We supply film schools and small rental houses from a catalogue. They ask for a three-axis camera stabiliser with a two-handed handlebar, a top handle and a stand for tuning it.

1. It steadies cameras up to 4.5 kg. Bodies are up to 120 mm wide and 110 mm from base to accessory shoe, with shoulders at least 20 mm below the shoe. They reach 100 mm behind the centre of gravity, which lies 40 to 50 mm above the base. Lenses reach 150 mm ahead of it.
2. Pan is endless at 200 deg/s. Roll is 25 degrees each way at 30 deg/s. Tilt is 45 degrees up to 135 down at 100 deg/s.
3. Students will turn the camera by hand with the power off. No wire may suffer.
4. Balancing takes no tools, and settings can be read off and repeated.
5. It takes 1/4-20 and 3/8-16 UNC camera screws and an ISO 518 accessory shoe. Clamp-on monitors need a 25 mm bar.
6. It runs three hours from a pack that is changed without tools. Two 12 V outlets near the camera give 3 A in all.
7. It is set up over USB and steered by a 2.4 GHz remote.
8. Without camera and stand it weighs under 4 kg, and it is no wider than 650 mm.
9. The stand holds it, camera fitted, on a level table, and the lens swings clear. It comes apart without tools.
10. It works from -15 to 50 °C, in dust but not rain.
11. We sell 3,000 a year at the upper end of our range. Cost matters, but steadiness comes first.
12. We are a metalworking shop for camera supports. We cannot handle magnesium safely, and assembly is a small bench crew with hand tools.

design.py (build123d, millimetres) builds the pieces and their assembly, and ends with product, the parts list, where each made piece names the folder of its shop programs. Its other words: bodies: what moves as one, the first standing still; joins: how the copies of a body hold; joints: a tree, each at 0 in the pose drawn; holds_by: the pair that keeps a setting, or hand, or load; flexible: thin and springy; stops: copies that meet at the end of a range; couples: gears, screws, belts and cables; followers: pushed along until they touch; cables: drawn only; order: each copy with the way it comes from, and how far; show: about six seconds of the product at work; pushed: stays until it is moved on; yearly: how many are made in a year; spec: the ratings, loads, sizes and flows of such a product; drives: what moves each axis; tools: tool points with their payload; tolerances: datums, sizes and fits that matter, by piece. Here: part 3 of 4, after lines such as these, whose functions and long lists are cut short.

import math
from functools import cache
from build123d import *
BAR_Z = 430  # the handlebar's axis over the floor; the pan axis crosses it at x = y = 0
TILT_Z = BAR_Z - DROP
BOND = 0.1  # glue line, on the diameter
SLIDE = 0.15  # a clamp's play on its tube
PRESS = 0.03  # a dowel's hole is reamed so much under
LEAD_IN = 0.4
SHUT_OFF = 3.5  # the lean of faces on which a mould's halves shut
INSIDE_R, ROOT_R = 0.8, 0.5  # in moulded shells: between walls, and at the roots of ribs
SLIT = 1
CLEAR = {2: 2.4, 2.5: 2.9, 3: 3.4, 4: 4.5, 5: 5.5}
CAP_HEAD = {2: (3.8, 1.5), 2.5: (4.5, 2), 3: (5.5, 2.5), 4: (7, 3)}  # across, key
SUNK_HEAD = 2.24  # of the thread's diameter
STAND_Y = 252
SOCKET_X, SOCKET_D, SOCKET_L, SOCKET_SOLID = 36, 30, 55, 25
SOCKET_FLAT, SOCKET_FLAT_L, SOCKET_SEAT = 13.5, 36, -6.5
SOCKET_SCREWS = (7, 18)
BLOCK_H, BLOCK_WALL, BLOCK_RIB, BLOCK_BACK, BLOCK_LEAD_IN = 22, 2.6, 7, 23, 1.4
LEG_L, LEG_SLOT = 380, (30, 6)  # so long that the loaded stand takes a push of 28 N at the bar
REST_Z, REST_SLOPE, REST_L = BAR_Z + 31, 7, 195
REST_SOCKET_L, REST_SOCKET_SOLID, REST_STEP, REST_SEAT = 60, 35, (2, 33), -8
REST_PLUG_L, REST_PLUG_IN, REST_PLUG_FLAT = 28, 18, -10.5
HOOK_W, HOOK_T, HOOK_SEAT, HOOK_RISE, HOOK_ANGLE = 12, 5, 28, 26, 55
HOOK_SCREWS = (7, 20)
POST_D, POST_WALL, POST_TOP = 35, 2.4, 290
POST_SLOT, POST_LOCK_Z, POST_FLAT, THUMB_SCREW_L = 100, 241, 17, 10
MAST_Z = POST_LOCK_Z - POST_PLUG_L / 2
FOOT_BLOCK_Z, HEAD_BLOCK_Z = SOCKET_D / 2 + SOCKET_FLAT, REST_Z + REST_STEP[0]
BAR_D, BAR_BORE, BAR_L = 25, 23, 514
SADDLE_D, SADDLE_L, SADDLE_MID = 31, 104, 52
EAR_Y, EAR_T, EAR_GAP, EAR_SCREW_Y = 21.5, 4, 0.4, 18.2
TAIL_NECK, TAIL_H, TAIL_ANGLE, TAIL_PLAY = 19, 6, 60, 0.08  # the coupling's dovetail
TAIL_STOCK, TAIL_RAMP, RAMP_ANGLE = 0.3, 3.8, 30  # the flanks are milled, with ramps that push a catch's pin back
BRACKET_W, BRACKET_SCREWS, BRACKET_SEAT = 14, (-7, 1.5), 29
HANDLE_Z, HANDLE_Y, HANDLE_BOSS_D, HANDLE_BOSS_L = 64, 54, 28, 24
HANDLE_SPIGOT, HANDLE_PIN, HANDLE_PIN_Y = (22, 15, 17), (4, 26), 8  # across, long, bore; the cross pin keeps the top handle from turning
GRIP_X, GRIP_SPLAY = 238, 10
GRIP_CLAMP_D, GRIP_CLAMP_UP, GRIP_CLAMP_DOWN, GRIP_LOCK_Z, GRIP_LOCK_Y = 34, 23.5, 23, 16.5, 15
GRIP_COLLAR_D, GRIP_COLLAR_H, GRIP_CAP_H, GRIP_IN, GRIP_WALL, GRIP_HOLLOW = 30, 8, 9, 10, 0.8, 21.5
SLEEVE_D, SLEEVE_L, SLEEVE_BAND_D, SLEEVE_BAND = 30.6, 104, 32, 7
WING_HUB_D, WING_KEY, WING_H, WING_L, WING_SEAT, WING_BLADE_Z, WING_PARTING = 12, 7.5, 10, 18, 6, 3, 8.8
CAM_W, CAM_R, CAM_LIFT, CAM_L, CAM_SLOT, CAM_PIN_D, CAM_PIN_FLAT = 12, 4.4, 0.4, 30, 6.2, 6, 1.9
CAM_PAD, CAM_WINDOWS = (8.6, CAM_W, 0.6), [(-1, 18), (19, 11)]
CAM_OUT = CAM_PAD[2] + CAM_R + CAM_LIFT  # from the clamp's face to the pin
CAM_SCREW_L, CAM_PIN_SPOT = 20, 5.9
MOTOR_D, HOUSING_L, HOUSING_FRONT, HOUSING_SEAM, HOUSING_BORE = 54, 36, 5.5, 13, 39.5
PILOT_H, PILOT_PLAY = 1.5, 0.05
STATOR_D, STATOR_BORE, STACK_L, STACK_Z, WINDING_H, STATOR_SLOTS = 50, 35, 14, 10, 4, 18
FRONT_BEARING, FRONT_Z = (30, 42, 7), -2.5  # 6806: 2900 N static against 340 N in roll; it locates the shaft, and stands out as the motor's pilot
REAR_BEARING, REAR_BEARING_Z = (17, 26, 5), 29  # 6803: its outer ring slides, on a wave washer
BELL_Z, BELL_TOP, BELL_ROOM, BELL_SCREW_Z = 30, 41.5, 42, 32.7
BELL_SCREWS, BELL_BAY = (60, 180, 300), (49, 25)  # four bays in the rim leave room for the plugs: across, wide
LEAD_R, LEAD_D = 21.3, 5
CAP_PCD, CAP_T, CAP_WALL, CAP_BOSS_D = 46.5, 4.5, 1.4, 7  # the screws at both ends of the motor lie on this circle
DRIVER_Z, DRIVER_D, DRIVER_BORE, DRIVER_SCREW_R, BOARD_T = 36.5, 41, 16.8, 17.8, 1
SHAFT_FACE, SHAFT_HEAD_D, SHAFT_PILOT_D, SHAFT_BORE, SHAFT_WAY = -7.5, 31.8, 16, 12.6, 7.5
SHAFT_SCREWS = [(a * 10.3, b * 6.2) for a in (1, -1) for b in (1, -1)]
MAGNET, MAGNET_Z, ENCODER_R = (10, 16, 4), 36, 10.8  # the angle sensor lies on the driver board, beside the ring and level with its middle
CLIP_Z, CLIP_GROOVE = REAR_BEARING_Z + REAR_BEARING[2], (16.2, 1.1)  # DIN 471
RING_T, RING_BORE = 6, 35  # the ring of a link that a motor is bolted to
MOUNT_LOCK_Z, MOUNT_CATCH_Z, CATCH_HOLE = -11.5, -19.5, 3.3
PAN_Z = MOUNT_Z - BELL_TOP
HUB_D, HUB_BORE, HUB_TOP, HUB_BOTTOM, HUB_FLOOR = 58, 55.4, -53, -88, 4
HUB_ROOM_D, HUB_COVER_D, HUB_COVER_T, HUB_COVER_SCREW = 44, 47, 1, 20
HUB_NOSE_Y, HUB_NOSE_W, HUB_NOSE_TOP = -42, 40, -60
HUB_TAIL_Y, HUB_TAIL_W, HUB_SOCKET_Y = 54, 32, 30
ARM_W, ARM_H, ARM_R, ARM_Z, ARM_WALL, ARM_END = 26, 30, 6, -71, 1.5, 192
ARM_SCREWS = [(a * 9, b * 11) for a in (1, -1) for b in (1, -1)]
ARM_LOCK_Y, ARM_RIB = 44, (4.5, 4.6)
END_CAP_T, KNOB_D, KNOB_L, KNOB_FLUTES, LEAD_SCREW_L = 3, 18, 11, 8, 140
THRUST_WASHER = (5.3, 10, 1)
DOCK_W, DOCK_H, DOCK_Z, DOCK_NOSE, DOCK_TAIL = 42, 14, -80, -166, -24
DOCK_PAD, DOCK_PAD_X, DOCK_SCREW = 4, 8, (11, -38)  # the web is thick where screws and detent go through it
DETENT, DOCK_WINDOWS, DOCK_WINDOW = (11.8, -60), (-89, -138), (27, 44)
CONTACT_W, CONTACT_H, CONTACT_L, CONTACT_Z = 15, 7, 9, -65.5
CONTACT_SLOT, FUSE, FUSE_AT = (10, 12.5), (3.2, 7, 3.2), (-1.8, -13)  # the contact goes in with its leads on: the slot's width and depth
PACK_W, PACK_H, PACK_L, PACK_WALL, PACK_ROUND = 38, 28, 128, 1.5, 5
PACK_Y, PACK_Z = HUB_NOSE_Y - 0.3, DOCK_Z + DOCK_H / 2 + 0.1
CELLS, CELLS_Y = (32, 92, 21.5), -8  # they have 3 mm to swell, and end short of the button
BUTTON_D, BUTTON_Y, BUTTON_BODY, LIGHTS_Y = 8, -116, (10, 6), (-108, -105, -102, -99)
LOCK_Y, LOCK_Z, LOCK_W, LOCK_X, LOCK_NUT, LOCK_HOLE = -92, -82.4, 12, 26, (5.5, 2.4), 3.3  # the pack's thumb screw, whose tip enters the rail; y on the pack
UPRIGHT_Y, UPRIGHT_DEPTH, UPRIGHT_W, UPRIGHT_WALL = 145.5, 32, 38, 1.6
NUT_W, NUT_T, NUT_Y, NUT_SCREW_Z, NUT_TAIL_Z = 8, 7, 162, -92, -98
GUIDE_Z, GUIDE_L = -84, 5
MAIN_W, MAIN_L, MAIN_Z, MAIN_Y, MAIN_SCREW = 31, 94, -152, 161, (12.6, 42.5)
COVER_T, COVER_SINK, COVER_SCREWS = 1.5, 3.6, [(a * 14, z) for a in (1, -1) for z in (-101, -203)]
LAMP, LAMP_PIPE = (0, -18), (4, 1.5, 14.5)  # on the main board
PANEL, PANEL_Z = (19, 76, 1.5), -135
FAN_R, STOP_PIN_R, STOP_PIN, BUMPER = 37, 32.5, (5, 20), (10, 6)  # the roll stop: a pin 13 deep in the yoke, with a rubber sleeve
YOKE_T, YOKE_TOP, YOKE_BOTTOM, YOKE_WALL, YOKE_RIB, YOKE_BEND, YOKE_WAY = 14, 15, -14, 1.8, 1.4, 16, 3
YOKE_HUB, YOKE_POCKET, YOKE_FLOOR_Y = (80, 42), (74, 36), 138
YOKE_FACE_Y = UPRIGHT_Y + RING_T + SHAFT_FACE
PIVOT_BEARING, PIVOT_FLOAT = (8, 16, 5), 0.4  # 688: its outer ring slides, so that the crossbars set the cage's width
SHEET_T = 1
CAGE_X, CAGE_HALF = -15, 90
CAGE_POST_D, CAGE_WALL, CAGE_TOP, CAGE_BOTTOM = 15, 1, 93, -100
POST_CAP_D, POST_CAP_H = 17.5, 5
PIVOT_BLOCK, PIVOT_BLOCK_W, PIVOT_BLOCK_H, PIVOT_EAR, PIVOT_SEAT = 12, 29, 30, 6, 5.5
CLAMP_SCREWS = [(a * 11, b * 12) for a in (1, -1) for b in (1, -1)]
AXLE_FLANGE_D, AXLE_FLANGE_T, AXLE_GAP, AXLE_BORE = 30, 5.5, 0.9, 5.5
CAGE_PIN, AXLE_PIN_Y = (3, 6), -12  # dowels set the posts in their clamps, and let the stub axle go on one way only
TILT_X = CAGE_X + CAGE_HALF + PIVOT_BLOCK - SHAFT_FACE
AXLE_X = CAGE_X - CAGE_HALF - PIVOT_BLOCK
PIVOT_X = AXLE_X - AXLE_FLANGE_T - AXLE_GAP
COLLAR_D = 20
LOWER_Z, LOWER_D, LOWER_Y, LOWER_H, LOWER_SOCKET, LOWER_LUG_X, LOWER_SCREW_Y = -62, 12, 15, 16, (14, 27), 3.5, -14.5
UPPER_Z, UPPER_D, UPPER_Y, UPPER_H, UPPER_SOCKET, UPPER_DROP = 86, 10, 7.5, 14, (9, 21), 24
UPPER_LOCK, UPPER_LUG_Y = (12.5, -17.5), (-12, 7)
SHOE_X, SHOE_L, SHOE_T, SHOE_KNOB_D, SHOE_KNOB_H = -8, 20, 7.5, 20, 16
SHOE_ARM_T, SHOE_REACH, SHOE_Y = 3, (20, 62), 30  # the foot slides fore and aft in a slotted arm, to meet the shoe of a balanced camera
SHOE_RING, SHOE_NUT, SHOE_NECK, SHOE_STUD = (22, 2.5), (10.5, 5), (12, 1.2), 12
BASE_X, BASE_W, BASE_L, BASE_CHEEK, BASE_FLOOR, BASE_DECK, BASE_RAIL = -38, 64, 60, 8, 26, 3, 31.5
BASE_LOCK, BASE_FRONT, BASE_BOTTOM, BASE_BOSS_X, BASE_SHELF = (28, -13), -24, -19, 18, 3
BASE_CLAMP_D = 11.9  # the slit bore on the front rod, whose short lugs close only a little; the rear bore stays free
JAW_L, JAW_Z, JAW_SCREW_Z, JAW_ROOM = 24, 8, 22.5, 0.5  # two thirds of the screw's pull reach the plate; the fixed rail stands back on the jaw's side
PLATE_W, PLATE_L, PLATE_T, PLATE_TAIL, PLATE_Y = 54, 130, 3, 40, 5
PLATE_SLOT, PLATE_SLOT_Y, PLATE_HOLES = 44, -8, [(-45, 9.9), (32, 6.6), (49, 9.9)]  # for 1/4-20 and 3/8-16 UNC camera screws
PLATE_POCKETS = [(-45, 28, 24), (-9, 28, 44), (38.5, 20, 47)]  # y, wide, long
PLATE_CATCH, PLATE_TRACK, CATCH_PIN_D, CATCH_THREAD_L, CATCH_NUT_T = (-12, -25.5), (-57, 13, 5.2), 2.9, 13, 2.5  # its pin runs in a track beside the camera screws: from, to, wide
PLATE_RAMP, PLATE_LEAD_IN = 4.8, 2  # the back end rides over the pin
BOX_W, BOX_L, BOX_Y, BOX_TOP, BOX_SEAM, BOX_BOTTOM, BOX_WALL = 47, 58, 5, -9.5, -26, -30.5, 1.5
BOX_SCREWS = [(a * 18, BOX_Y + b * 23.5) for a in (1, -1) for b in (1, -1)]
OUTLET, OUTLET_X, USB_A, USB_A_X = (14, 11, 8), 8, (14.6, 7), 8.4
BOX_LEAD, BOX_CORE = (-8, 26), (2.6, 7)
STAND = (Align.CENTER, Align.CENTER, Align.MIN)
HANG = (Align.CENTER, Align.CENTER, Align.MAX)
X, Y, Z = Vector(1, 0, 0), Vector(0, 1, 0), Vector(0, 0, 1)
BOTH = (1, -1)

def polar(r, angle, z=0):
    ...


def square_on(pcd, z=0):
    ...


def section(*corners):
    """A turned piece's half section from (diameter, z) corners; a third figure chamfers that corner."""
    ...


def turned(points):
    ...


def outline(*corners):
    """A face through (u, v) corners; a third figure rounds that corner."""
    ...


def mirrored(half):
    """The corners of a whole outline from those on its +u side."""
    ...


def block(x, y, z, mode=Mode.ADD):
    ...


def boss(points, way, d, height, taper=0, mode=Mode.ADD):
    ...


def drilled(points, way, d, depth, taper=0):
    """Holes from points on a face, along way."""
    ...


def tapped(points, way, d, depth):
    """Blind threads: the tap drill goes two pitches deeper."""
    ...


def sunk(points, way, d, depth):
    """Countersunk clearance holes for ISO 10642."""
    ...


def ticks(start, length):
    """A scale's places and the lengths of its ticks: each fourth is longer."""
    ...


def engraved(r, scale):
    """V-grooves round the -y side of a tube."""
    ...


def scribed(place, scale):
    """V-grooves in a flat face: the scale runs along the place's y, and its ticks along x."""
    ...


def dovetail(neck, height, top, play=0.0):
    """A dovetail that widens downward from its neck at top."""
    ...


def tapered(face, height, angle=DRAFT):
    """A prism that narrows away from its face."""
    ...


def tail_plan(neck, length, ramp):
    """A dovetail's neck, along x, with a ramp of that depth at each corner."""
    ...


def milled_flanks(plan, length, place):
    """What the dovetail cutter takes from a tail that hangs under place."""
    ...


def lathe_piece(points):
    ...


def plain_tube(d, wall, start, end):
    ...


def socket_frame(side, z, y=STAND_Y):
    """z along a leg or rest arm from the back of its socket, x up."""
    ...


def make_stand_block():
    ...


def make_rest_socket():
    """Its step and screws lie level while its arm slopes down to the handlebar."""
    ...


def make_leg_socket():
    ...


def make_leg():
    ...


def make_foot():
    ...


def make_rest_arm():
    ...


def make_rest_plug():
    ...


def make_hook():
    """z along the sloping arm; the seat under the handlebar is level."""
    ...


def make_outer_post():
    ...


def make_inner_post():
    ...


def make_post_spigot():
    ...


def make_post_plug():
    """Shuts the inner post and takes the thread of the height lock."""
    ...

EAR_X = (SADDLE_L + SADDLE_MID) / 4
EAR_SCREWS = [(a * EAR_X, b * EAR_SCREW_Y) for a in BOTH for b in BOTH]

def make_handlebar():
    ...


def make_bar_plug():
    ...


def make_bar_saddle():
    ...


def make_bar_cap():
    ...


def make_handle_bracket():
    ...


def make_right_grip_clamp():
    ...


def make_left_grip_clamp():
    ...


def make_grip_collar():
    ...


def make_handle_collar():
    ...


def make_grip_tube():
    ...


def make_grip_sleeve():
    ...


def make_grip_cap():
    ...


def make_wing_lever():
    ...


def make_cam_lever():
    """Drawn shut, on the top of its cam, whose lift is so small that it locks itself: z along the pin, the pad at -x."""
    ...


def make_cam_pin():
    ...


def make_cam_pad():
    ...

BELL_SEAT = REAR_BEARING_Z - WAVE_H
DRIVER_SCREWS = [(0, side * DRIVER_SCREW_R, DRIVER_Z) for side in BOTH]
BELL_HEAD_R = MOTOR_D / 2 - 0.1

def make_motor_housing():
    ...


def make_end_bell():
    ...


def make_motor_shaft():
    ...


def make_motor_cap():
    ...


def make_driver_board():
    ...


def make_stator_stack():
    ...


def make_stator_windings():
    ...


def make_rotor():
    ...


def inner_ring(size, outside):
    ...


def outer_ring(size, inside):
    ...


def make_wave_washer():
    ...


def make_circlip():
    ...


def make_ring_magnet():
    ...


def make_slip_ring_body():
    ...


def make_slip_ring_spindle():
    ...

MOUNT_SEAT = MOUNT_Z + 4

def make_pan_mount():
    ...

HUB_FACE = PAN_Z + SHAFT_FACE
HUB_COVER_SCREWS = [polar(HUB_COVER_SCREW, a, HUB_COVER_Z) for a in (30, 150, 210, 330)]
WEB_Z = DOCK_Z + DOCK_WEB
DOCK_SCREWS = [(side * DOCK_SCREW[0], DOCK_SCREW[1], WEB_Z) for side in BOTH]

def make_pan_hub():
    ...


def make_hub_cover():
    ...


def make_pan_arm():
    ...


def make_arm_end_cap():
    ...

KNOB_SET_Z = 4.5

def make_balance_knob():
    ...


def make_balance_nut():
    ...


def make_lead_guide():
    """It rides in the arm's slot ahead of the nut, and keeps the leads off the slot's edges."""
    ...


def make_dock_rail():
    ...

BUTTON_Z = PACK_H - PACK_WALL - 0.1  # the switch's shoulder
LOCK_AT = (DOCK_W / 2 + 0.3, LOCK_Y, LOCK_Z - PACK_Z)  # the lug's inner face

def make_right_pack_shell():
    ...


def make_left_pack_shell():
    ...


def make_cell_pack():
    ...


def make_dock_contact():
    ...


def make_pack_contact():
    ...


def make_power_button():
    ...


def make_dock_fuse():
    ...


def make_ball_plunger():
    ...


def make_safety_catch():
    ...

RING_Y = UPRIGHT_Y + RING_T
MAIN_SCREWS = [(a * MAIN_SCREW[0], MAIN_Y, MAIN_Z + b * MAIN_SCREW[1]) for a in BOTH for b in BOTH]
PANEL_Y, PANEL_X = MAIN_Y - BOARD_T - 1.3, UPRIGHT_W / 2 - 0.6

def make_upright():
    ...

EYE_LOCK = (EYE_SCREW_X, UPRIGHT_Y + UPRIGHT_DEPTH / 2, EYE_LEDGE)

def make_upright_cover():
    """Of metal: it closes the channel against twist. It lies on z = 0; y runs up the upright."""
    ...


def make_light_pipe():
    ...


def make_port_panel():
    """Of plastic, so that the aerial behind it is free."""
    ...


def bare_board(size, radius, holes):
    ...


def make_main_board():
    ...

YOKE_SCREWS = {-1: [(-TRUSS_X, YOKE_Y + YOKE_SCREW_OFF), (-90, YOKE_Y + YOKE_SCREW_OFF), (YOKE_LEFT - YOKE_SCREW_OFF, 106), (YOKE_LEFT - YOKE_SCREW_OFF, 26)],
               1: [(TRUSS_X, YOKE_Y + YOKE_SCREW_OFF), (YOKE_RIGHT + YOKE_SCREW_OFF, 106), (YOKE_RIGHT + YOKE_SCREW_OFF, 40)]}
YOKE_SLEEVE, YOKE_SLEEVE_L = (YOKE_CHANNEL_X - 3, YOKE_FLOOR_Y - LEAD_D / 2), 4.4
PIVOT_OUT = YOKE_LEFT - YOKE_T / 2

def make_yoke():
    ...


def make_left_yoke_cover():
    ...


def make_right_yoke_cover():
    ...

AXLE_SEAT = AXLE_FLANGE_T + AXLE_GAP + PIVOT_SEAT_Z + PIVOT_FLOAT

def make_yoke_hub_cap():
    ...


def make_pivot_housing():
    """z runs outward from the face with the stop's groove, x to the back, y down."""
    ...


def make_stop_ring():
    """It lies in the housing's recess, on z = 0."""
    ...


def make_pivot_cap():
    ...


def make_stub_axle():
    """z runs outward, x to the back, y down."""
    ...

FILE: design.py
# ---------------------------------------------------------------- cage


@cache
def pivot_half_section(thick):
    """Half a clamp round a post at the origin."""
    with BuildSketch() as face:
        add(outline((SLIT / 2, -PIVOT_BLOCK_W / 2, 0.5), (thick, -PIVOT_BLOCK_W / 2, 1), (thick, PIVOT_BLOCK_W / 2, 1), (SLIT / 2, PIVOT_BLOCK_W / 2, 0.5)))
        Circle(COLLAR_D / 2)
        Circle((CAGE_POST_D - SLIDE) / 2, mode=Mode.SUBTRACT)
        split(bisect_by=Plane.YZ.offset(SLIT / 2))
    return face.sketch.face()


@cache
def pivot_half_blank(thick):
    return extrude(pivot_half_section(thick), PIVOT_BLOCK_H / 2, both=True)


def make_pivot_block():
    with BuildPart() as piece:
        add(pivot_half_blank(PIVOT_BLOCK))
        drilled([(0, y, z) for y, z in SHAFT_SCREWS], X, CLEAR[3], PIVOT_BLOCK)
        drilled([(0, y, z) for y, z in SHAFT_SCREWS], X, 6, PIVOT_SEAT)
        drilled([(0, y, z) for y, z in CLAMP_SCREWS], X, 3, PIVOT_BLOCK)
        drilled([(PIVOT_BLOCK, 0, 0)], -X, SHAFT_PILOT_D, PILOT_H + 0.3)
        drilled([(0, AXLE_PIN_Y, 0)], X, CAGE_PIN[0] + 2 * BOND, PIVOT_BLOCK)
        with BuildSketch(Plane.YZ.offset(PIVOT_BLOCK)):  # the sensor cable leaves to the back
            with Locations((10, 0)):
                SlotCenterToCenter(20, 5.6)
        extrude(amount=-3.8, mode=Mode.SUBTRACT)
    return piece.part


def make_post_clamp():
    with BuildPart() as piece:
        add(pivot_half_blank(PIVOT_EAR))
        drilled([(0, y, z) for y, z in CLAMP_SCREWS], X, CLEAR[3], PIVOT_BLOCK)
        drilled([(0, 0, 0)], X, CAGE_PIN[0] - PRESS, COLLAR_D)
    return piece.part


POST_SCALE = ticks(-90, 70) + ticks(20, 70)  # for the lower and the upper crossbar
LOWER_L, UPPER_L = 2 * (CAGE_HALF - LOWER_SOCKET[0]), 2 * (CAGE_HALF - UPPER_SOCKET[0])
ROD_SCALE = ticks(-50, 100)


def ground_skin(d, start, end):
    """The outside of a tube that slides in a bore of d."""
    return section((d - 2 * CAGE_WALL, start), (d - SLIDE, start, LEAD_IN), (d - SLIDE, end, LEAD_IN), (d - 2 * CAGE_WALL, end))


def graduated_tube(d, start, end, scale):
    with BuildPart() as piece:
        turned(ground_skin(d, start, end))
        engraved((d - SLIDE) / 2, scale)
    return piece.part


def make_cage_post():
    with BuildPart() as piece:
        add(graduated_tube(CAGE_POST_D, CAGE_BOTTOM, CAGE_TOP, POST_SCALE))
        drilled([(-CAGE_POST_D, 0, 0)], X, CAGE_PIN[0] + BOND, 2 * CAGE_POST_D)
    return piece.part


def make_lower_rod():
    return graduated_tube(LOWER_D, -LOWER_L / 2, LOWER_L / 2, ROD_SCALE)


def make_upper_rod():
    return graduated_tube(UPPER_D, -UPPER_L / 2, UPPER_L / 2, ROD_SCALE)


POST_BORE = CAGE_POST_D - 2 * CAGE_WALL
POST_CAP = section((0, POST_CAP_H), (POST_CAP_D, POST_CAP_H, 0.8), (POST_CAP_D, 0, 0.3), (POST_BORE - BOND, 0), (POST_BORE - BOND, -8, 0.5), (10, -8), (10, 3), (0, 3))


def make_post_cap():
    return lathe_piece(POST_CAP)


LOWER_PAD_Y = LOWER_SCREW_Y + CAM_PAD[0] / 2 + 0.2


def make_lower_corner():
    """The post stands at the origin, the rods leave toward -x."""
    floor, mouth = LOWER_SOCKET
    wide, rods = LOWER_Y + 7.5, [(-floor, side * LOWER_Y, 0) for side in BOTH]
    with BuildPart() as piece:
        with BuildSketch() as plan:
            add(outline((LOWER_LUG_X, -wide + 2, 1.5), (LOWER_LUG_X, 0), (2, 12, 10), (-8, wide + 0.5, 6), (-floor, wide + 0.5), (-floor, -wide - 0.5), (-6, -wide - 0.5, 6)))
            Circle(COLLAR_D / 2)
            fillet(plan.vertices().sort_by_distance((LOWER_LUG_X, -COLLAR_D / 2, 0))[0], 2.6)
        extrude(amount=LOWER_H / 2, both=True)
        block((LOWER_LUG_X, 10), (LOWER_PAD_Y, -30), (-LOWER_H, LOWER_H), Mode.SUBTRACT)
        boss(rods, -X, 15, mouth - floor)
        drilled(rods, -X, LOWER_D - BOND, mouth)
        drilled([(0, 0, -LOWER_H)], Z, CAGE_POST_D, 2 * LOWER_H)
        block((-SLIT / 2, SLIT / 2), (-30, 0), (-LOWER_H, LOWER_H), Mode.SUBTRACT)
        drilled([(0, LOWER_SCREW_Y, 0)], X, CLEAR[3], 10)
        tapped([(-SLIT / 2, LOWER_SCREW_Y, 0)], -X, 3, 10.2)
    return piece.part


def make_right_upper_corner():
    """The post stands at the origin, the rods leave toward -x."""
    floor, mouth = UPPER_SOCKET
    wide, (lock_x, lock_z), (front, back) = UPPER_Y + 7, UPPER_LOCK, UPPER_LUG_Y
    with BuildPart() as piece:
        with BuildSketch() as plan:
            Circle(COLLAR_D / 2)
            add(outline((3.4, 9.4), (-10, wide, 10), (-mouth, wide, 1.5), (-mouth, -wide, 1.5), (-10, -wide, 10), (3.4, -9.4)))
        extrude(amount=UPPER_H / 2, both=True)
        with BuildSketch(Plane.XY.offset(-UPPER_H / 2)) as collar:
            Circle(COLLAR_D / 2)
            add(outline((0, COLLAR_D / 2), (-lock_x + 5, COLLAR_D / 2, 3), (-lock_x + 3, back + 2, 3), (-lock_x - 5, back + 2, 2), (-lock_x - 5, front, 2), (-lock_x + 6, front, 3), (0, -COLLAR_D / 2)))
        extrude(amount=UPPER_H / 2 - UPPER_DROP)
        drilled([(-floor, side * UPPER_Y, 0) for side in BOTH], -X, UPPER_D - BOND, mouth)
        drilled([(0, 0, -UPPER_DROP)], Z, CAGE_POST_D, 2 * UPPER_DROP)
        block((-30, 0), (-SLIT / 2, SLIT / 2), (-UPPER_DROP, UPPER_H), Mode.SUBTRACT)
        drilled([(-lock_x, 0, lock_z)], -Y, CLEAR[4], 15)
        drilled([(-lock_x, 0, lock_z)], Y, 4, 15)
    return piece.part


def make_left_upper_corner():
    with BuildPart() as piece:
        add(mirror(make_right_upper_corner(), Plane.YZ, mode=Mode.PRIVATE))
    return piece.part


@cache
def shoe_section():
    with BuildSketch() as face:
        add(outline(*mirrored([(UPPER_Y + 7, SLIT / 2), (UPPER_Y + 7, SHOE_T, 5)])))
        with Locations(*[(side * UPPER_Y, 0) for side in BOTH]):
            Circle((UPPER_D - SLIDE) / 2, mode=Mode.SUBTRACT)
    return face.sketch.face()


def shoe_blank():
    return extrude(Plane.YZ * shoe_section(), SHOE_L / 2, both=True)


def make_shoe_clamp():
    with BuildPart() as piece:
        add(shoe_blank())
        drilled([(0, 0, 0)], Z, 4.2, SHOE_T)
    return piece.part


def make_shoe_arm():
    """The clamp's lower half; it may be turned to the front."""
    near, far = SHOE_REACH
    head = UPPER_Y + 7
    with BuildPart() as piece:
        extrude(Plane.XY.offset(-SHOE_T) * outline(*mirrored([(SHOE_L / 2, -head, 2), (SHOE_L / 2, far + 7, 6)])), SHOE_T - SLIT / 2)
        block((-SHOE_L, SHOE_L), (head, 2 * far), (SHOE_ARM_T - SHOE_T, 0), Mode.SUBTRACT)
        drilled([(-SHOE_L, side * UPPER_Y, 0) for side in BOTH], X, UPPER_D, 2 * SHOE_L)
        with BuildSketch():
            with Locations((0, (near + far) / 2)):
                SlotCenterToCenter(far - near, CLEAR[4], rotation=90)
        extrude(amount=-SHOE_T, mode=Mode.SUBTRACT)
        sunk([(0, 0, -SHOE_T)], Z, 4, SHOE_T)
        scribed(Pos(0.5 - SHOE_L / 2, 0, SHOE_ARM_T - SHOE_T), ticks(near, far - near))  # beside the nut
    return piece.part


SHOE_KNOB = section((0, SHOE_KNOB_H), (SHOE_KNOB_D, SHOE_KNOB_H, 1), (SHOE_KNOB_D, 5, 0.6), (11, 5), (11, 0, 0.3), (4, 0), (4, 10), (3.3, 10), (3.3, 11.5), (0, 12.5))


def make_shoe_knob():
    return lathe_piece(SHOE_KNOB)


def make_shoe_foot():
    with BuildPart() as piece:  # the foot of an ISO 518 accessory shoe; its neck is lower than the shoe's lips, on which the lock ring presses
        boss([(0, 0, 0)], Z, 4, SHOE_STUD)
        boss([(0, 0, 0)], -Z, *SHOE_NECK)
        block((-9.1, 9.1), (-9, 9), (-SHOE_NECK[1], -SHOE_NECK[1] - 1.9))
    return piece.part


PLATE_NECK = PLATE_TAIL - 2 * TAIL_H / math.tan(math.radians(TAIL_ANGLE))
PLATE_Z = BASE_FLOOR + TAIL_H
BASE_INNER = BASE_W / 2 - BASE_CHEEK
BASE_WINDOWS = [[(-27, 22), (-14.5, 22), (-24, 9.5)], [(14.5, 22), (27, 22), (24, 9.5)], [(-6.5, -6), (6.5, -6), (6.5, 4), (-6.5, 4)]]


@cache
def base_blank():
    """Two cheeks under a dovetailed deck; the sensor box hangs on their shelves, and the jaw's screw goes into the rib at the right."""
    half, shelf, deck = BASE_W / 2, BASE_BOSS_X - 4, BASE_FLOOR - BASE_DECK
    cheek = [(half, BASE_RAIL, 0.5), (half, BASE_BOTTOM, 0.5), (BASE_INNER, BASE_BOTTOM, 0.5), (BASE_INNER, BOX_TOP), (shelf, BOX_TOP, 0.5), (shelf, BOX_TOP + BASE_SHELF, 0.5), (BASE_INNER, BOX_TOP + BASE_SHELF, 0.5)]
    rib = [(BASE_INNER, JAW_SCREW_Z - 3, 1), (16.5, JAW_SCREW_Z - 3, 1), (16.5, deck, 1), (-BASE_INNER, deck, 2)]
    with BuildSketch() as face:
        add(outline(*cheek, *rib, *mirrored(cheek)[len(cheek):]))
        add(Pos(JAW_ROOM / 2, 0) * dovetail(PLATE_NECK, TAIL_H, PLATE_Z, JAW_ROOM / 2 + 0.05), mode=Mode.SUBTRACT)
    return extrude(Plane.XZ * face.sketch.face(), BASE_L / 2, both=True)


def make_camera_base():
    """The origin lies between the two rods."""
    half, end, (lock_x, lock_z) = BASE_W / 2, BASE_L / 2, BASE_LOCK
    with BuildPart() as piece:
        add(base_blank())
        side = outline((-end, PLATE_Z), (-end, 10, 4), (BASE_FRONT, 3, 5.2), (BASE_FRONT, BASE_BOTTOM, 2), (-2, BASE_BOTTOM, 3), (6, BOX_TOP, 5.2), (-BASE_FRONT, BOX_TOP, 8), (-BASE_FRONT, 3, 5.2), (end, 10, 4), (end, PLATE_Z))
        extrude(Plane.YZ * side, BASE_W, both=True, mode=Mode.INTERSECT)
        with BuildSketch(Plane.XY.offset(BASE_FLOOR)):
            with Locations((0, 2)):
                RectangleRounded(24, BASE_L - 16, 5.2)
        extrude(amount=-BASE_DECK, mode=Mode.SUBTRACT)
        drilled([(*PLATE_CATCH, BASE_FLOOR)], -Z, 5, BASE_DECK)
        seat = JAW_L / 2 + 0.2
        block((0, half), (-seat, seat), (BASE_FLOOR, PLATE_Z), Mode.SUBTRACT)
        extrude(Plane.YZ.offset(BASE_INNER + 1.5) * outline(*mirrored([(seat, JAW_Z - 1.6, 1.6), (seat, PLATE_Z)])), half, mode=Mode.SUBTRACT)
        for way in BOTH:
            for window in BASE_WINDOWS:
                extrude(Plane.YZ.offset(way * half) * outline(*[(*p, 1.6) for p in window]), -way * 5.5, mode=Mode.SUBTRACT)
        drilled([(-half, -LOWER_Y, 0)], X, BASE_CLAMP_D, BASE_W)
        drilled([(-half, LOWER_Y, 0)], X, LOWER_D, BASE_W)
        block((-half, half), (-LOWER_Y - SLIT / 2, -LOWER_Y + SLIT / 2), (BASE_BOTTOM, 0), Mode.SUBTRACT)
        locks = [(way * lock_x, -LOWER_Y, lock_z) for way in BOTH]
        drilled(locks, -Y, CLEAR[4], 10)
        drilled(locks, Y, 4, LOWER_Y + 6)
        drilled([(half, 0, JAW_SCREW_Z)], -X, 3, half - 8)
        drilled([(way * BASE_BOSS_X, 0, BOX_TOP) for way in BOTH], Z, 3, BASE_SHELF)
    return piece.part


@cache
def jaw_section():
    flank = lambda z: PLATE_TAIL / 2 - (z - BASE_FLOOR) / math.tan(math.radians(TAIL_ANGLE))
    low, heel = BASE_FLOOR + 0.4, BASE_INNER + 1.5
    return outline((flank(BASE_RAIL), BASE_RAIL), (flank(low), low), (heel + 0.5, low), (heel + 0.5, JAW_Z + 2.5), (heel, JAW_Z + 2), (heel, JAW_Z + 0.2), (BASE_W / 2, JAW_Z + 0.2), (BASE_W / 2, BASE_RAIL, 1))


def jaw_blank():
    return extrude(Plane.XZ * jaw_section(), JAW_L / 2, both=True)


def make_plate_jaw():
    with BuildPart() as piece:
        add(jaw_blank())
        drilled([(BASE_W / 2, 0, JAW_SCREW_Z)], -X, CLEAR[3], BASE_CHEEK)
    return piece.part


@cache
def plate_section():
    with BuildSketch() as face:
        add(outline(*mirrored([(PLATE_W / 2, 0), (PLATE_W / 2, PLATE_T, 1)])))
        add(dovetail(PLATE_NECK, TAIL_H, 0, TAIL_STOCK))
    return face.sketch.face()


@cache
def plate_blank():
    return extrude(Plane.XZ * plate_section(), PLATE_L / 2, both=True)


PLATE_TAIL_PLAN = tail_plan(PLATE_NECK, PLATE_L, PLATE_LEAD_IN)


def make_camera_plate():
    end = PLATE_L / 2
    with BuildPart() as piece:
        add(plate_blank())
        extrude(outline(*mirrored([(PLATE_W / 2 + 1, end + 1), (PLATE_W / 2 + 1, 5 - end + 1), (PLATE_W / 2 - 6, -end - 1)])), 10, both=True, mode=Mode.INTERSECT)
        milled_flanks(PLATE_TAIL_PLAN, PLATE_L, Rot(0, 0, 90))
        ramp = outline((end, PLATE_RAMP - TAIL_H), (end, -TAIL_H), (end - PLATE_RAMP / math.tan(math.radians(RAMP_ANGLE)), -TAIL_H))
        extrude(Plane.YZ * ramp, PLATE_W, both=True, mode=Mode.SUBTRACT)
        with BuildSketch(Plane.XY.offset(0.5)):  # ribbed pockets underneath
            for y, *size in PLATE_POCKETS:
                with Locations((0, y)):
                    RectangleRounded(*size, 5.2)
            with Locations((PLATE_CATCH[0], sum(PLATE_TRACK[:2]) / 2)):
                SlotOverall(PLATE_TRACK[1] - PLATE_TRACK[0], PLATE_TRACK[2], rotation=90)
        extrude(amount=-10, mode=Mode.SUBTRACT)
        with BuildSketch():
            with Locations((0, PLATE_SLOT_Y - 1)):
                SlotOverall(PLATE_SLOT - 4, 6.6, rotation=90)
        extrude(amount=PLATE_T, mode=Mode.SUBTRACT)
        for y, d in PLATE_HOLES:
            drilled([(0, y, 0)], Z, d, PLATE_T)
        scribed(Plane((PLATE_W / 2, 0, -1), x_dir=Z, z_dir=X).location, ticks(-7.5, 65))  # up the right edge, and read at the base's front end
    return piece.part


def box_plan(inset, z):
    return Pos(0, BOX_Y, z) * outline(*mirrored([(BOX_W / 2 - inset, BOX_L / 2 - inset, 4 - inset), (BOX_W / 2 - inset, inset - BOX_L / 2, 4 - inset)]))


BOX_FRONT, BOX_BACK = BOX_Y - BOX_L / 2, BOX_Y + BOX_L / 2
SENSOR_SIZE = (BOX_W - 2 * BOX_WALL - 1, BOX_L - 2 * BOX_WALL - 1)
SENSOR_HOLES = [(x, y - BOX_Y) for x, y in BOX_SCREWS]
SENSOR_Z = BOX_SEAM - BOARD_T
OUTLETS = [Pos(-OUTLET_X, BOX_FRONT, BOX_SEAM), Pos(OUTLET_X, BOX_BACK, BOX_SEAM) * Rot(0, 0, 180)]


@cache
def box_room():
    with BuildPart() as room:
        extrude(box_plan(BOX_WALL, BOX_SEAM), BOX_TOP - BOX_SEAM - BOX_WALL, taper=1)
        fillet(room.faces().sort_by(Axis.Z)[-1].edges(), INSIDE_R)
    return room.part


@cache
def box_windows():
    """For the two P-Tap outlets and the USB outlet."""
    with BuildPart() as windows:
        for x, y, wide, high in ((-OUTLET_X, BOX_FRONT, *OUTLET[::2]), (OUTLET_X, BOX_BACK, *OUTLET[::2]), (USB_A_X, BOX_FRONT, *USB_A)):
            half = wide / 2 + 0.1 + high * math.tan(math.radians(SHUT_OFF))
            add(tapered(Pos(x, y, BOX_SEAM) * outline(*mirrored([(half, 2.5), (half, -2.5)])), high + 0.3, SHUT_OFF))
    return windows.part


def make_sensor_box():
    with BuildPart() as piece:
        extrude(box_plan(0, BOX_SEAM), BOX_TOP - BOX_SEAM, taper=1)
        fillet(piece.faces().sort_by(Axis.Z)[-1].edges(), INSIDE_R + BOX_WALL)
        add(box_room(), mode=Mode.SUBTRACT)
        boss([(x, y, BOX_TOP - 1) for x, y in BOX_SCREWS], -Z, 5, BOX_TOP - 1 - BOX_SEAM, 0.6)
        drilled([(x, y, BOX_SEAM) for x, y in BOX_SCREWS], Z, 1.8, 8, 0.5)
        drilled([(x, y, BOX_TOP) for x, y in BOX_SCREWS], -Z, *BOX_CORE, 1)  # cores the bosses
        add(box_windows(), mode=Mode.SUBTRACT)
        drilled([(side * BASE_BOSS_X, 0, BOX_TOP) for side in BOTH], -Z, CLEAR[3], BOX_WALL)
        drilled([(*BOX_LEAD, BOX_TOP)], -Z, LEAD_D, BOX_WALL)
    return piece.part


@cache
def lid_room():
    with BuildPart() as room:
        extrude(box_plan(BOX_WALL, BOX_SEAM), BOX_BOTTOM + BOX_WALL - BOX_SEAM, taper=1)
        fillet(room.faces().sort_by(Axis.Z)[0].edges(), INSIDE_R)
    return room.part

def make_sensor_lid():
    with BuildPart() as piece:
        extrude(box_plan(0, BOX_SEAM), BOX_BOTTOM - BOX_SEAM, taper=1)
        fillet(piece.faces().sort_by(Axis.Z)[0].edges(), 1)
        add(lid_room(), mode=Mode.SUBTRACT)
        boss([(x, y, BOX_BOTTOM + 1) for x, y in BOX_SCREWS], Z, 5, SENSOR_Z - BOX_BOTTOM - 1, 1)
        drilled([(x, y, BOX_BOTTOM) for x, y in BOX_SCREWS], Z, 2.4, 5)
    return piece.part


def make_sensor_board():
    return bare_board(SENSOR_SIZE, 2, SENSOR_HOLES)


def make_p_tap_outlet():
    wide, deep, high = OUTLET
    with BuildPart() as piece:
        block((-wide / 2, wide / 2), (0, deep), (0, high))
        extrude(Plane.XZ * outline((-6, 1, 0.5), (6, 1, 2.9), (6, 7, 2.9), (-6, 7, 0.5)), -4, mode=Mode.SUBTRACT)
        drilled([(side * 2.8, 4, high / 2) for side in BOTH], Y, 3, 5)
    return piece.part


# ---------------------------------------------------------------- standard parts


def key_socket(top, size, depth):
    with BuildSketch(Plane.XY.offset(top)) as socket:
        RegularPolygon(size / 2, 6, major_radius=False)
    extrude(socket.sketch, -depth, mode=Mode.SUBTRACT)


def shank(d, length):
    return [(0, -length), (0.76 * d, -length), (d, 0.12 * d - length)]


@cache
def cap_screw(d, length):
    head, key = CAP_HEAD[d]
    with BuildPart() as piece:
        turned(section(*shank(d, length), (d, 0), (head, 0), (head, d, d / 10), (0, d)))
        key_socket(d, key, 0.55 * d)
    return piece.part


@cache
def sunk_screw(d, length):
    with BuildPart() as piece:
        turned([*shank(d, length), (d, (1 - SUNK_HEAD) * d / 2), (SUNK_HEAD * d, 0), (0, 0)])
        key_socket(0, {2: 1.3, 2.5: 1.5, 3: 2, 4: 2.5}[d], 0.44 * d)
    return piece.part


@cache
def button_screw(d, length):
    with BuildPart() as piece:
        turned([*shank(d, length), (d, 0), (1.89 * d, 0), (1.89 * d, 0.08 * d), (1.7 * d, 0.23 * d), (1.25 * d, 0.44 * d), (0.76 * d, 0.55 * d), (0, 0.55 * d)])
        key_socket(0.55 * d, {2.5: 1.5, 3: 2, 4: 2.5}[d], 0.33 * d)
    return piece.part


def hexagon(key, height):
    with BuildSketch() as face:
        RegularPolygon(key / 2, 6, major_radius=False)
    extrude(face.sketch, height)


@cache
def wing_bolt(length):
    with BuildPart() as piece:
        turned([*shank(4, length), (4, 0), (0, 0)])
        hexagon(7, 2.8)
    return piece.part


@cache
def set_screw(d, length):
    with BuildPart() as piece:
        turned([*shank(d, length), (d, 0), (0, 0)])
        key_socket(0, d / 2, d / 2)
    return piece.part


def make_tapping_screw():
    with BuildPart() as piece:
        turned([(0, -9.5), (0.4, -9.5), (2.2, -7.7), (2.2, 0), (4.2, 0), (4.2, 1.05), (2.8, 1.8), (0, 1.8)])
        with Locations((0, 0, 1.8)), PolarLocations(0, 2, angular_range=180):
            Box(2.2, 0.5, 1, align=HANG, mode=Mode.SUBTRACT)
    return piece.part


def knurl(d, z, height):
    with Locations((0, 0, z)), PolarLocations(d / 2, round(2.9 * d)):
        Box(0.6, 0.6, height, rotation=(0, 0, 45), align=STAND, mode=Mode.SUBTRACT)


def thumb_screw(d):
    collar, head = {3: (5, 2.5), 4: (6, 3.5)}[d]  # DIN 464
    with BuildPart() as piece:
        turned(section(*shank(d, THUMB_SCREW_L), (d, 0), (2 * d, 0), (2 * d, collar), (4 * d, collar, 0.4), (4 * d, collar + head, 0.4), (0, collar + head)))
        knurl(4 * d, collar, head)
    return piece.part


def knurled_nut(d, height):
    with BuildPart() as piece:
        turned(section((4, 0), (d, 0, 0.4), (d, height, 0.4), (4, height)))
        knurl(d, 0, height)
    return piece.part


def washer(inside, outside, thick):
    return plain_tube(outside, (outside - inside) / 2, 0, thick)


def make_lock_nut():
    with BuildPart() as piece:
        hexagon(8, 4.7)
        turned([(0, 4.7), (7.5, 4.7), (6.4, 6.2), (0, 6.2)])
        drilled([(0, 0, 0)], Z, 5, 7)
    return piece.part


def nut(d, key, height):
    with BuildPart() as piece:
        hexagon(key, height)
        drilled([(0, 0, 0)], Z, d, height)
    return piece.part


def make_grommet():
    with BuildPart() as piece:
        turned(section((3, 1.5, 0.3), (8, 1.5, 0.5), (8, 0, 0.4), (LEAD_D, 0), (LEAD_D, -BOX_WALL), (8, -BOX_WALL, 0.4), (8, -BOX_WALL - 1.5, 0.5), (3, -BOX_WALL - 1.5, 0.3)))
    return piece.part


def make_sleeve(length):
    """Lines a cable's hole in metal."""
    return plain_tube(LEAD_D - 0.05, 0.5, 0, length)


def make_rod(d, start, end):
    return lathe_piece(section((0, start), (d, start, d / 10), (d, end, d / 10), (0, end)))


# ---------------------------------------------------------------- places


def frame(at, z, x):
    return Plane(Vector(at), x_dir=x, z_dir=z).location


def driven(place, points, way):
    """Screws whose heads bear at points and whose shanks go along way."""
    return [place * Plane(Vector(p), z_dir=-Vector(way)).location for p in points]


def wing(place, at, angle):
    """A wing lever on a face that looks forward."""
    return place * frame(at, -Y, (math.cos(math.radians(angle)), 0, math.sin(math.radians(angle))))


def cam(place, face, out, lever):
    """A cam lever's pin over a point of the clamp's face."""
    return place * frame(Vector(face) + out * CAM_OUT, out.cross(lever), out)


BAR, CROSS, FOOTING = Pos(0, 0, BAR_Z), Pos(0, 0, TILT_Z), Pos(0, STAND_Y, 0)
MAST = FOOTING * Rot(0, 0, -90)
BLOCKS = [FOOTING * Pos(0, 0, z) for z in (FOOT_BLOCK_Z, HEAD_BLOCK_Z)]
LEGS = [socket_frame(side, SOCKET_D / 2) for side in BOTH]
REST_STEPS = [socket_frame(side, REST_Z) for side in BOTH]
RESTS = [place * Rot(0, -REST_SLOPE, 0) for place in REST_STEPS]
HOOKS = [place * Pos(0, 0, REST_SOCKET_SOLID + REST_L) for place in RESTS]
STAND_LOCKS = [*(p for place in BLOCKS for p in driven(place, [(0, POST_D / 2 + THUMB_SCREW_L, BLOCK_H / 2)], -Y)), *driven(MAST, [(POST_FLAT, 0, POST_LOCK_Z)], -X)]
GRIP_CLAMPS = [BAR * Pos(side * GRIP_X, 0, 0) * Rot(0, -side * GRIP_SPLAY, 0) for side in BOTH]
GRIPS = [*(place * Pos(0, 0, -GRIP_CLAMP_DOWN) for place in GRIP_CLAMPS), BAR * frame((0, HANDLE_Y, HANDLE_Z), Y, X)]
MOTORS = [BAR * Pos(0, 0, PAN_Z), CROSS * frame((0, RING_Y, 0), Y, -Z), CROSS * frame((TILT_X, 0, 0), X, -Y)]
ARM, PACK = BAR * Pos(0, 0, ARM_Z), BAR * Pos(0, PACK_Y, PACK_Z)
KNOB_PLACE = ARM * frame((0, ARM_END + END_CAP_T + THRUST_WASHER[2] + 0.05, 0), Y, X)
MAIN = BAR * frame((0, MAIN_Y, MAIN_Z), -Y, X)
PIVOT = CROSS * frame((AXLE_X, 0, 0), -X, Y)
POSTS = [CROSS * Pos(CAGE_X + side * CAGE_HALF, 0, 0) for side in BOTH]
OUTWARD = [Rot(0, 0, 0), Rot(0, 180, 0)]
LOWER_CORNERS = [place * Pos(0, 0, LOWER_Z) * turn for place, turn in zip(POSTS, OUTWARD)]
UPPER_CORNERS = [place * Pos(0, 0, UPPER_Z) for place in POSTS]
SHOE, BASE = CROSS * Pos(SHOE_X, 0, UPPER_Z), CROSS * Pos(BASE_X, 0, LOWER_Z)
SHOE_SLIDE = SHOE * Pos(0, SHOE_Y, -SHOE_T)
SENSOR = BASE * Pos(0, BOX_Y, SENSOR_Z)
GRIP_WINGS = [wing(place, (0, -GRIP_LOCK_Y, GRIP_LOCK_Z), angle) for place, angle in zip(GRIP_CLAMPS, (235, 25))]
MOUNT_WING = wing(BAR, (0, WING_SEAT - 20 - SADDLE_D / 2, MOUNT_LOCK_Z), 200)
UPPER_WINGS = [wing(place, (-side * UPPER_LOCK[0], UPPER_LUG_Y[0], UPPER_LOCK[1]), angle) for place, side, angle in zip(UPPER_CORNERS, BOTH, (310, 55))]
BASE_WINGS = [wing(BASE, (side * BASE_LOCK[0], BASE_FRONT, BASE_LOCK[1]), angle) for side, angle in zip(BOTH, (25, 295))]
WINGS = [*GRIP_WINGS, MOUNT_WING, *UPPER_WINGS, *BASE_WINGS]
CAMS = [cam(BAR, EYE_LOCK, Z, X), *(cam(place, (LOWER_LUG_X, LOWER_SCREW_Y, 0), X, Y) for place in LOWER_CORNERS), cam(BASE, (BASE_W / 2, 0, JAW_SCREW_Z), X, -Y)]
SEATED = Pos(0, 0, WING_SEAT)

if __name__ == "__main__":
    stand_block, leg_socket, leg, foot = make_stand_block(), make_leg_socket(), make_leg(), make_foot()
    rest_socket, rest_arm, rest_plug, hook = make_rest_socket(), make_rest_arm(), make_rest_plug(), make_hook()
    bar_plug, bar_cap, grip_collar, grip_tube, grip_sleeve, grip_cap = make_bar_plug(), make_bar_cap(), make_grip_collar(), make_grip_tube(), make_grip_sleeve(), make_grip_cap()
    wing_lever, cam_lever, cam_pin, cam_pad, stand_screw, tapping_screw = make_wing_lever(), make_cam_lever(), make_cam_pin(), make_cam_pad(), thumb_screw(4), make_tapping_screw()
    housing, end_bell, shaft, motor_cap, driver_board = make_motor_housing(), make_end_bell(), make_motor_shaft(), make_motor_cap(), make_driver_board()
    stack, windings, rotor, wave_washer, circlip, ring_magnet = make_stator_stack(), make_stator_windings(), make_rotor(), make_wave_washer(), make_circlip(), make_ring_magnet()
    bell_sleeve, yoke_sleeve, safety_catch = make_sleeve(DRIVER_Z - BELL_Z), make_sleeve(YOKE_SLEEVE_L), make_safety_catch()
    front_inner, front_outer = inner_ring(FRONT_BEARING, 34.2), outer_ring(FRONT_BEARING, 34.7)
    rear_inner, rear_outer = inner_ring(REAR_BEARING, 19.9), outer_ring(REAR_BEARING, 20.4)
    pivot_block, post_clamp, cage_post, post_cap, lower_corner = make_pivot_block(), make_post_clamp(), make_cage_post(), make_post_cap(), make_lower_corner()
    lower_rod, upper_rod, cage_pin, outlet = make_lower_rod(), make_upper_rod(), make_rod(CAGE_PIN[0], 0, CAGE_PIN[1]), make_p_tap_outlet()

    assembly = Compound(children=[
        *[place * stand_block for place in BLOCKS],  # Stand block
        *[place * leg_socket for place in LEGS],  # Leg socket
        *[p * cap_screw(4, 30) for place in LEGS for p in driven(place, [(SOCKET_SEAT, 0, s) for s in SOCKET_SCREWS], X)],  # Leg screw
        *[place * Pos(0, 0, SOCKET_SOLID) * leg for place in LEGS],  # Leg
        *[place * Pos(0, 0, SOCKET_SOLID + LEG_L) * foot for place in LEGS],  # Foot
        *[place * rest_socket for place in RESTS],  # Rest socket
        *[p * cap_screw(4, 20) for place in REST_STEPS for p in driven(place, [(REST_SEAT, 0, s) for s in SOCKET_SCREWS], X)],  # Rest screw
        *[place * Pos(0, 0, REST_SOCKET_SOLID) * rest_arm for place in RESTS],  # Rest arm
        *[place * rest_plug for place in HOOKS],  # Rest plug
        *[place * hook for place in HOOKS],  # Hook
        *[p * button_screw(4, 12) for place in HOOKS for p in driven(place, [(REST_PLUG_FLAT - HOOK_T, 0, s) for s in HOOK_SCREWS], X)],  # Hook screw
        MAST * make_outer_post(),  # Outer post-1
        MAST * make_inner_post(),  # Inner post-1
        MAST * Pos(0, 0, MAST_Z) * make_post_plug(),  # Post plug-1
        BLOCKS[1] * make_post_spigot(),  # Post spigot-1
        *[place * stand_screw for place in STAND_LOCKS],  # Thumb screw
        BAR * Rot(0, 90, 0) * make_handlebar(),  # Handlebar-1
        *[BAR * frame(X * side * BAR_L / 2, X * side, Y) * bar_plug for side in BOTH],  # Bar plug
        BAR * make_bar_saddle(),  # Bar saddle-1
        *[BAR * Pos(side * EAR_X, 0, 0) * bar_cap for side in BOTH],  # Bar cap
        *[p * cap_screw(3, 10) for p in driven(BAR, [(x, y, EAR_GAP + EAR_T) for x, y in EAR_SCREWS], -Z)],  # Bar cap screw
        BAR * make_handle_bracket(),  # Handle bracket-1
        *[p * cap_screw(4, 12) for p in driven(BAR, [(0, BRACKET_SEAT, z) for z in BRACKET_SCREWS], -Y)],  # Bracket screw
        GRIP_CLAMPS[0] * make_right_grip_clamp(),  # Right grip clamp-1
        GRIP_CLAMPS[1] * make_left_grip_clamp(),  # Left grip clamp-1
        *[place * grip_collar for place in GRIPS[:2]],  # Grip collar
        GRIPS[2] * make_handle_collar(),  # Handle collar-1
        GRIPS[2] * frame((-HANDLE_PIN[1] / 2, 0, HANDLE_PIN_Y), X, Y) * make_rod(HANDLE_PIN[0], 0, HANDLE_PIN[1]),  # Handle pin-1
        *[place * Pos(0, 0, -GRIP_COLLAR_H - SLEEVE_L / 2) * grip_tube for place in GRIPS],  # Grip tube
        *[place * Pos(0, 0, -GRIP_COLLAR_H - SLEEVE_L / 2) * grip_sleeve for place in GRIPS],  # Grip sleeve
        *[place * Pos(0, 0, -GRIP_COLLAR_H - SLEEVE_L) * grip_cap for place in GRIPS],  # Grip cap
        *[place * wing_lever for place in WINGS],  # Wing lever
        *[place * SEATED * wing_bolt(30) for place in GRIP_WINGS],  # Grip lock screw
        MOUNT_WING * SEATED * wing_bolt(20),  # Mount lock screw-1
        *[place * SEATED * wing_bolt(25) for place in UPPER_WINGS + BASE_WINGS],  # Cage lock screw
        *[place * cam_lever for place in CAMS[:3]],  # Cam lever
        CAMS[3] * cam_lever,  # Plate lever-1
        *[place * cam_pin for place in CAMS],  # Cam pin
        *[place * frame((-CAM_OUT, 0, 0), X, Y) * cam_pad for place in CAMS],  # Cam pad
        *[p * button_screw(3, CAM_SCREW_L) for place in CAMS for p in driven(place, [(CAM_PIN_FLAT, 0, 0)], -X)],  # Cam screw
        *[place * housing for place in MOTORS],  # Motor housing
        *[place * Pos(0, 0, STACK_Z) * stack for place in MOTORS],  # Stator stack
        *[place * Pos(0, 0, STACK_Z) * windings for place in MOTORS],  # Stator windings
        *[place * Pos(0, 0, STACK_Z) * rotor for place in MOTORS],  # Rotor
        *[place * shaft for place in MOTORS],  # Motor shaft
        *[place * Pos(0, 0, FRONT_Z) * front_inner for place in MOTORS],  # Front bearing inner ring
        *[place * Pos(0, 0, FRONT_Z) * front_outer for place in MOTORS],  # Front bearing outer ring
        *[place * Pos(0, 0, REAR_BEARING_Z) * rear_inner for place in MOTORS],  # Rear bearing inner ring
        *[place * Pos(0, 0, REAR_BEARING_Z) * rear_outer for place in MOTORS],  # Rear bearing outer ring
        *[place * Pos(0, 0, BELL_SEAT) * wave_washer for place in MOTORS],  # Wave washer
        *[place * Pos(0, 0, CLIP_Z) * circlip for place in MOTORS],  # Circlip
        *[place * Pos(0, 0, MAGNET_Z) * ring_magnet for place in MOTORS],  # Encoder magnet
        *[place * end_bell for place in MOTORS],  # End bell
        *[place * Pos(LEAD_R, 0, BELL_Z) * bell_sleeve for place in MOTORS],  # Bell sleeve
        *[p * sunk_screw(2, 6) for place in MOTORS for a in BELL_SCREWS for p in driven(place, [polar(BELL_HEAD_R, a, BELL_SCREW_Z)], polar(-1, a))],  # Bell screw
        *[place * Pos(0, 0, DRIVER_Z) * driver_board for place in MOTORS],  # Driver board
        *[p * cap_screw(2, 6) for place in MOTORS for p in driven(place * Pos(0, 0, BOARD_T), DRIVER_SCREWS, -Z)],  # Driver screw
        *[place * motor_cap for place in MOTORS[1:]],  # Motor cap
        *[p * sunk_screw(2.5, 8) for place in MOTORS[1:] for p in driven(place, square_on(CAP_PCD, BELL_TOP + CAP_T), -Z)],  # Motor cap screw
        *[p * sunk_screw(2.5, 10) for place in MOTORS[1:] for p in driven(place, square_on(CAP_PCD, -RING_T), Z)],  # Ring screw
        MOTORS[0] * make_slip_ring_body(),  # Slip ring body-1
        MOTORS[0] * make_slip_ring_spindle(),  # Slip ring spindle-1
        BAR * make_pan_mount(),  # Pan mount-1
        *[p * cap_screw(2.5, 8) for p in driven(BAR, square_on(CAP_PCD, MOUNT_SEAT), -Z)],  # Mount screw
        BAR * frame((0, MOTOR_D / 2, MOUNT_CATCH_Z), Y, X) * safety_catch,  # Safety catch-1
        BAR * make_pan_hub(),  # Pan hub-1
        *[p * cap_screw(3, 10) for p in driven(BAR, [(x, y, HUB_FACE - HUB_FLOOR) for x, y in SHAFT_SCREWS], Z)],  # Hub screw
        BAR * Pos(*FUSE_AT, HUB_FACE - HUB_FLOOR) * make_dock_fuse(),  # Dock fuse-1
        BAR * Pos(0, 0, HUB_BOTTOM) * make_hub_cover(),  # Hub cover-1
        *[p * cap_screw(2, 6) for p in driven(BAR * Pos(0, 0, -HUB_COVER_T), HUB_COVER_SCREWS, Z)],  # Hub cover screw
        BAR * Pos(0, 0, DOCK_Z) * make_dock_rail(),  # Dock rail-1
        *[p * button_screw(3, 8) for p in driven(BAR * Pos(0, 0, -DOCK_PAD), DOCK_SCREWS, Z)],  # Dock screw
        BAR * Pos(*DETENT, WEB_Z) * make_ball_plunger(),  # Ball plunger-1
        BAR * Pos(0, HUB_NOSE_Y, CONTACT_Z) * make_dock_contact(),  # Dock contact-1
        PACK * make_right_pack_shell(),  # Right pack shell-1
        PACK * make_left_pack_shell(),  # Left pack shell-1
        PACK * Pos(0, CELLS_Y - CELLS[1] / 2, PACK_WALL + 0.1 + CELLS[2] / 2) * make_cell_pack(),  # Cell pack-1
        BAR * Pos(0, PACK_Y, CONTACT_Z) * make_pack_contact(),  # Pack contact-1
        PACK * Pos(0, BUTTON_Y, BUTTON_Z) * make_power_button(),  # Power button-1
        PACK * frame(LOCK_AT, X, Y) * nut(3, *LOCK_NUT),  # Pack lock nut-1
        PACK * frame((LOCK_X, *LOCK_AT[1:]), X, Y) * thumb_screw(3),  # Pack lock screw-1
        ARM * make_pan_arm(),  # Pan arm-1
        *[p * sunk_screw(3, 8) for side in BOTH for p in driven(ARM, [(side * HUB_TAIL_W / 2, ARM_LOCK_Y, 0)], X * -side)],  # Arm screw
        ARM * frame((0, ARM_END, 0), Y, X) * make_arm_end_cap(),  # Arm end cap-1
        *[p * sunk_screw(2.5, 8) for p in driven(ARM, [(x, ARM_END + END_CAP_T, z) for x, z in ARM_SCREWS], -Y)],  # End cap screw
        KNOB_PLACE * make_balance_knob(),  # Balance knob-1
        KNOB_PLACE * frame((8.5, 0, KNOB_SET_Z), X, Z) * set_screw(3, 6),  # Knob set screw-1
        KNOB_PLACE * Pos(0, 0, 7) * make_rod(5, -LEAD_SCREW_L, 0),  # Lead screw-1
        ARM * frame((0, ARM_END - THRUST_WASHER[2] - 0.05, 0), -Y, X) * make_lock_nut(),  # Lock nut-1
        *[ARM * frame((0, y, 0), way, X) * washer(*THRUST_WASHER) for y, way in ((ARM_END, -Y), (ARM_END + END_CAP_T, Y))],  # Thrust washer
        ARM * frame((0, NUT_Y, 0), -Y, X) * make_balance_nut(),  # Balance nut-1
        BAR * frame((0, NUT_Y - NUT_T, NUT_SCREW_Z), -Y, X) * cap_screw(3, 12),  # Nut screw-1
        BAR * Pos(0, NUT_Y - NUT_T - NUT_W / 2, GUIDE_Z) * make_lead_guide(),  # Lead guide-1
        BAR * make_upright(),  # Upright-1
        MAIN * make_main_board(),  # Main board-1
        *[p * cap_screw(2, 6) for p in driven(BAR * Pos(0, -BOARD_T, 0), MAIN_SCREWS, Y)],  # Main board screw
        BAR * frame((0, UPRIGHT_Y, 0), -Y, X) * make_upright_cover(),  # Upright cover-1
        *[p * sunk_screw(2.5, 8) for p in driven(BAR, [(x, UPRIGHT_Y - COVER_T, z) for x, z in COVER_SCREWS], Y)],  # Upright cover screw
        MAIN * Pos(*LAMP, MAIN_Y - UPRIGHT_Y + COVER_T) * make_light_pipe(),  # Light pipe-1
        BAR * frame((PANEL_X, PANEL_Y, PANEL_Z), X, Y) * make_port_panel(),  # Port panel-1
        CROSS * make_yoke(),  # Yoke-1
        *[p * cap_screw(3, 12) for p in driven(CROSS, [(z, YOKE_FLOOR_Y, x) for x, z in SHAFT_SCREWS], Y)],  # Yoke screw
        CROSS * frame((0, YOKE_FLOOR_Y, 0), -Y, X) * make_yoke_hub_cap(),  # Yoke hub cap-1
        *[CROSS * frame((side * YOKE_SLEEVE[0], YOKE_SLEEVE[1], 0), X * side, Y) * yoke_sleeve for side in BOTH],  # Yoke sleeve
        CROSS * frame((0, YOKE_FACE_Y + BUMPER[1], -STOP_PIN_R), -Y, X) * make_rod(STOP_PIN[0], 0, STOP_PIN[1]),  # Roll stop pin-1
        CROSS * frame((0, YOKE_FACE_Y, -STOP_PIN_R), Y, X) * washer(STOP_PIN[0] - 0.2, *BUMPER),  # Roll bumper-1
        CROSS * Pos(0, 0, YOKE_BOTTOM - SHEET_T) * make_left_yoke_cover(),  # Left yoke cover-1
        CROSS * Pos(0, 0, YOKE_BOTTOM - SHEET_T) * make_right_yoke_cover(),  # Right yoke cover-1
        *[p * button_screw(2.5, 6) for p in driven(CROSS, [(x, y, YOKE_BOTTOM - SHEET_T) for x, y in YOKE_SCREWS[1] + YOKE_SCREWS[-1]], Z)],  # Yoke cover screw
        PIVOT * Pos(0, 0, AXLE_SEAT) * inner_ring(PIVOT_BEARING, 10.6),  # Pivot bearing inner ring-1
        PIVOT * Pos(0, 0, AXLE_SEAT) * outer_ring(PIVOT_BEARING, 11),  # Pivot bearing outer ring-1
        CROSS * frame((PIVOT_X, 0, 0), -X, Y) * make_pivot_housing(),  # Pivot housing-1
        CROSS * frame((PIVOT_OUT, 0, 0), -X, Y) * make_pivot_cap(),  # Pivot cap-1
        PIVOT * Pos(0, 0, AXLE_FLANGE_T + AXLE_GAP / 2) * make_stop_ring(),  # Stop ring-1
        PIVOT * make_stub_axle(),  # Stub axle-1
        PIVOT * Pos(AXLE_PIN_Y, 0, -CAGE_PIN[1] / 2) * cage_pin,  # Axle pin-1
        *[place * turn * pivot_block for place, turn in zip(POSTS, OUTWARD)],  # Pivot block
        *[place * turn * post_clamp for place, turn in zip(POSTS, OUTWARD[::-1])],  # Post clamp
        *[p * cap_screw(3, 12) for place, turn in zip(POSTS, OUTWARD) for p in driven(place * turn, [(PIVOT_SEAT, y, z) for y, z in SHAFT_SCREWS], X)],  # Pivot screw
        *[p * cap_screw(3, 12) for place, turn in zip(POSTS, OUTWARD) for p in driven(place * turn, [(-PIVOT_EAR, y, z) for y, z in CLAMP_SCREWS], X)],  # Clamp screw
        *[place * turn * frame((COLLAR_D / 2, 0, 0), -X, Y) * cage_pin for place, turn in zip(POSTS, OUTWARD[::-1])],  # Post pin
        *[place * cage_post for place in POSTS],  # Cage post
        *[place * frame((0, 0, z), way, X) * post_cap for place in POSTS for z, way in ((CAGE_TOP, Z), (CAGE_BOTTOM, -Z))],  # Post cap
        *[place * lower_corner for place in LOWER_CORNERS],  # Lower corner
        *[CROSS * frame((CAGE_X, side * LOWER_Y, LOWER_Z), X, -Z) * lower_rod for side in BOTH],  # Lower rod
        UPPER_CORNERS[0] * make_right_upper_corner(),  # Right upper corner-1
        UPPER_CORNERS[1] * make_left_upper_corner(),  # Left upper corner-1
        *[CROSS * frame((CAGE_X, side * UPPER_Y, UPPER_Z), X, -Z) * upper_rod for side in BOTH],  # Upper rod
        SHOE * make_shoe_clamp(),  # Shoe clamp-1
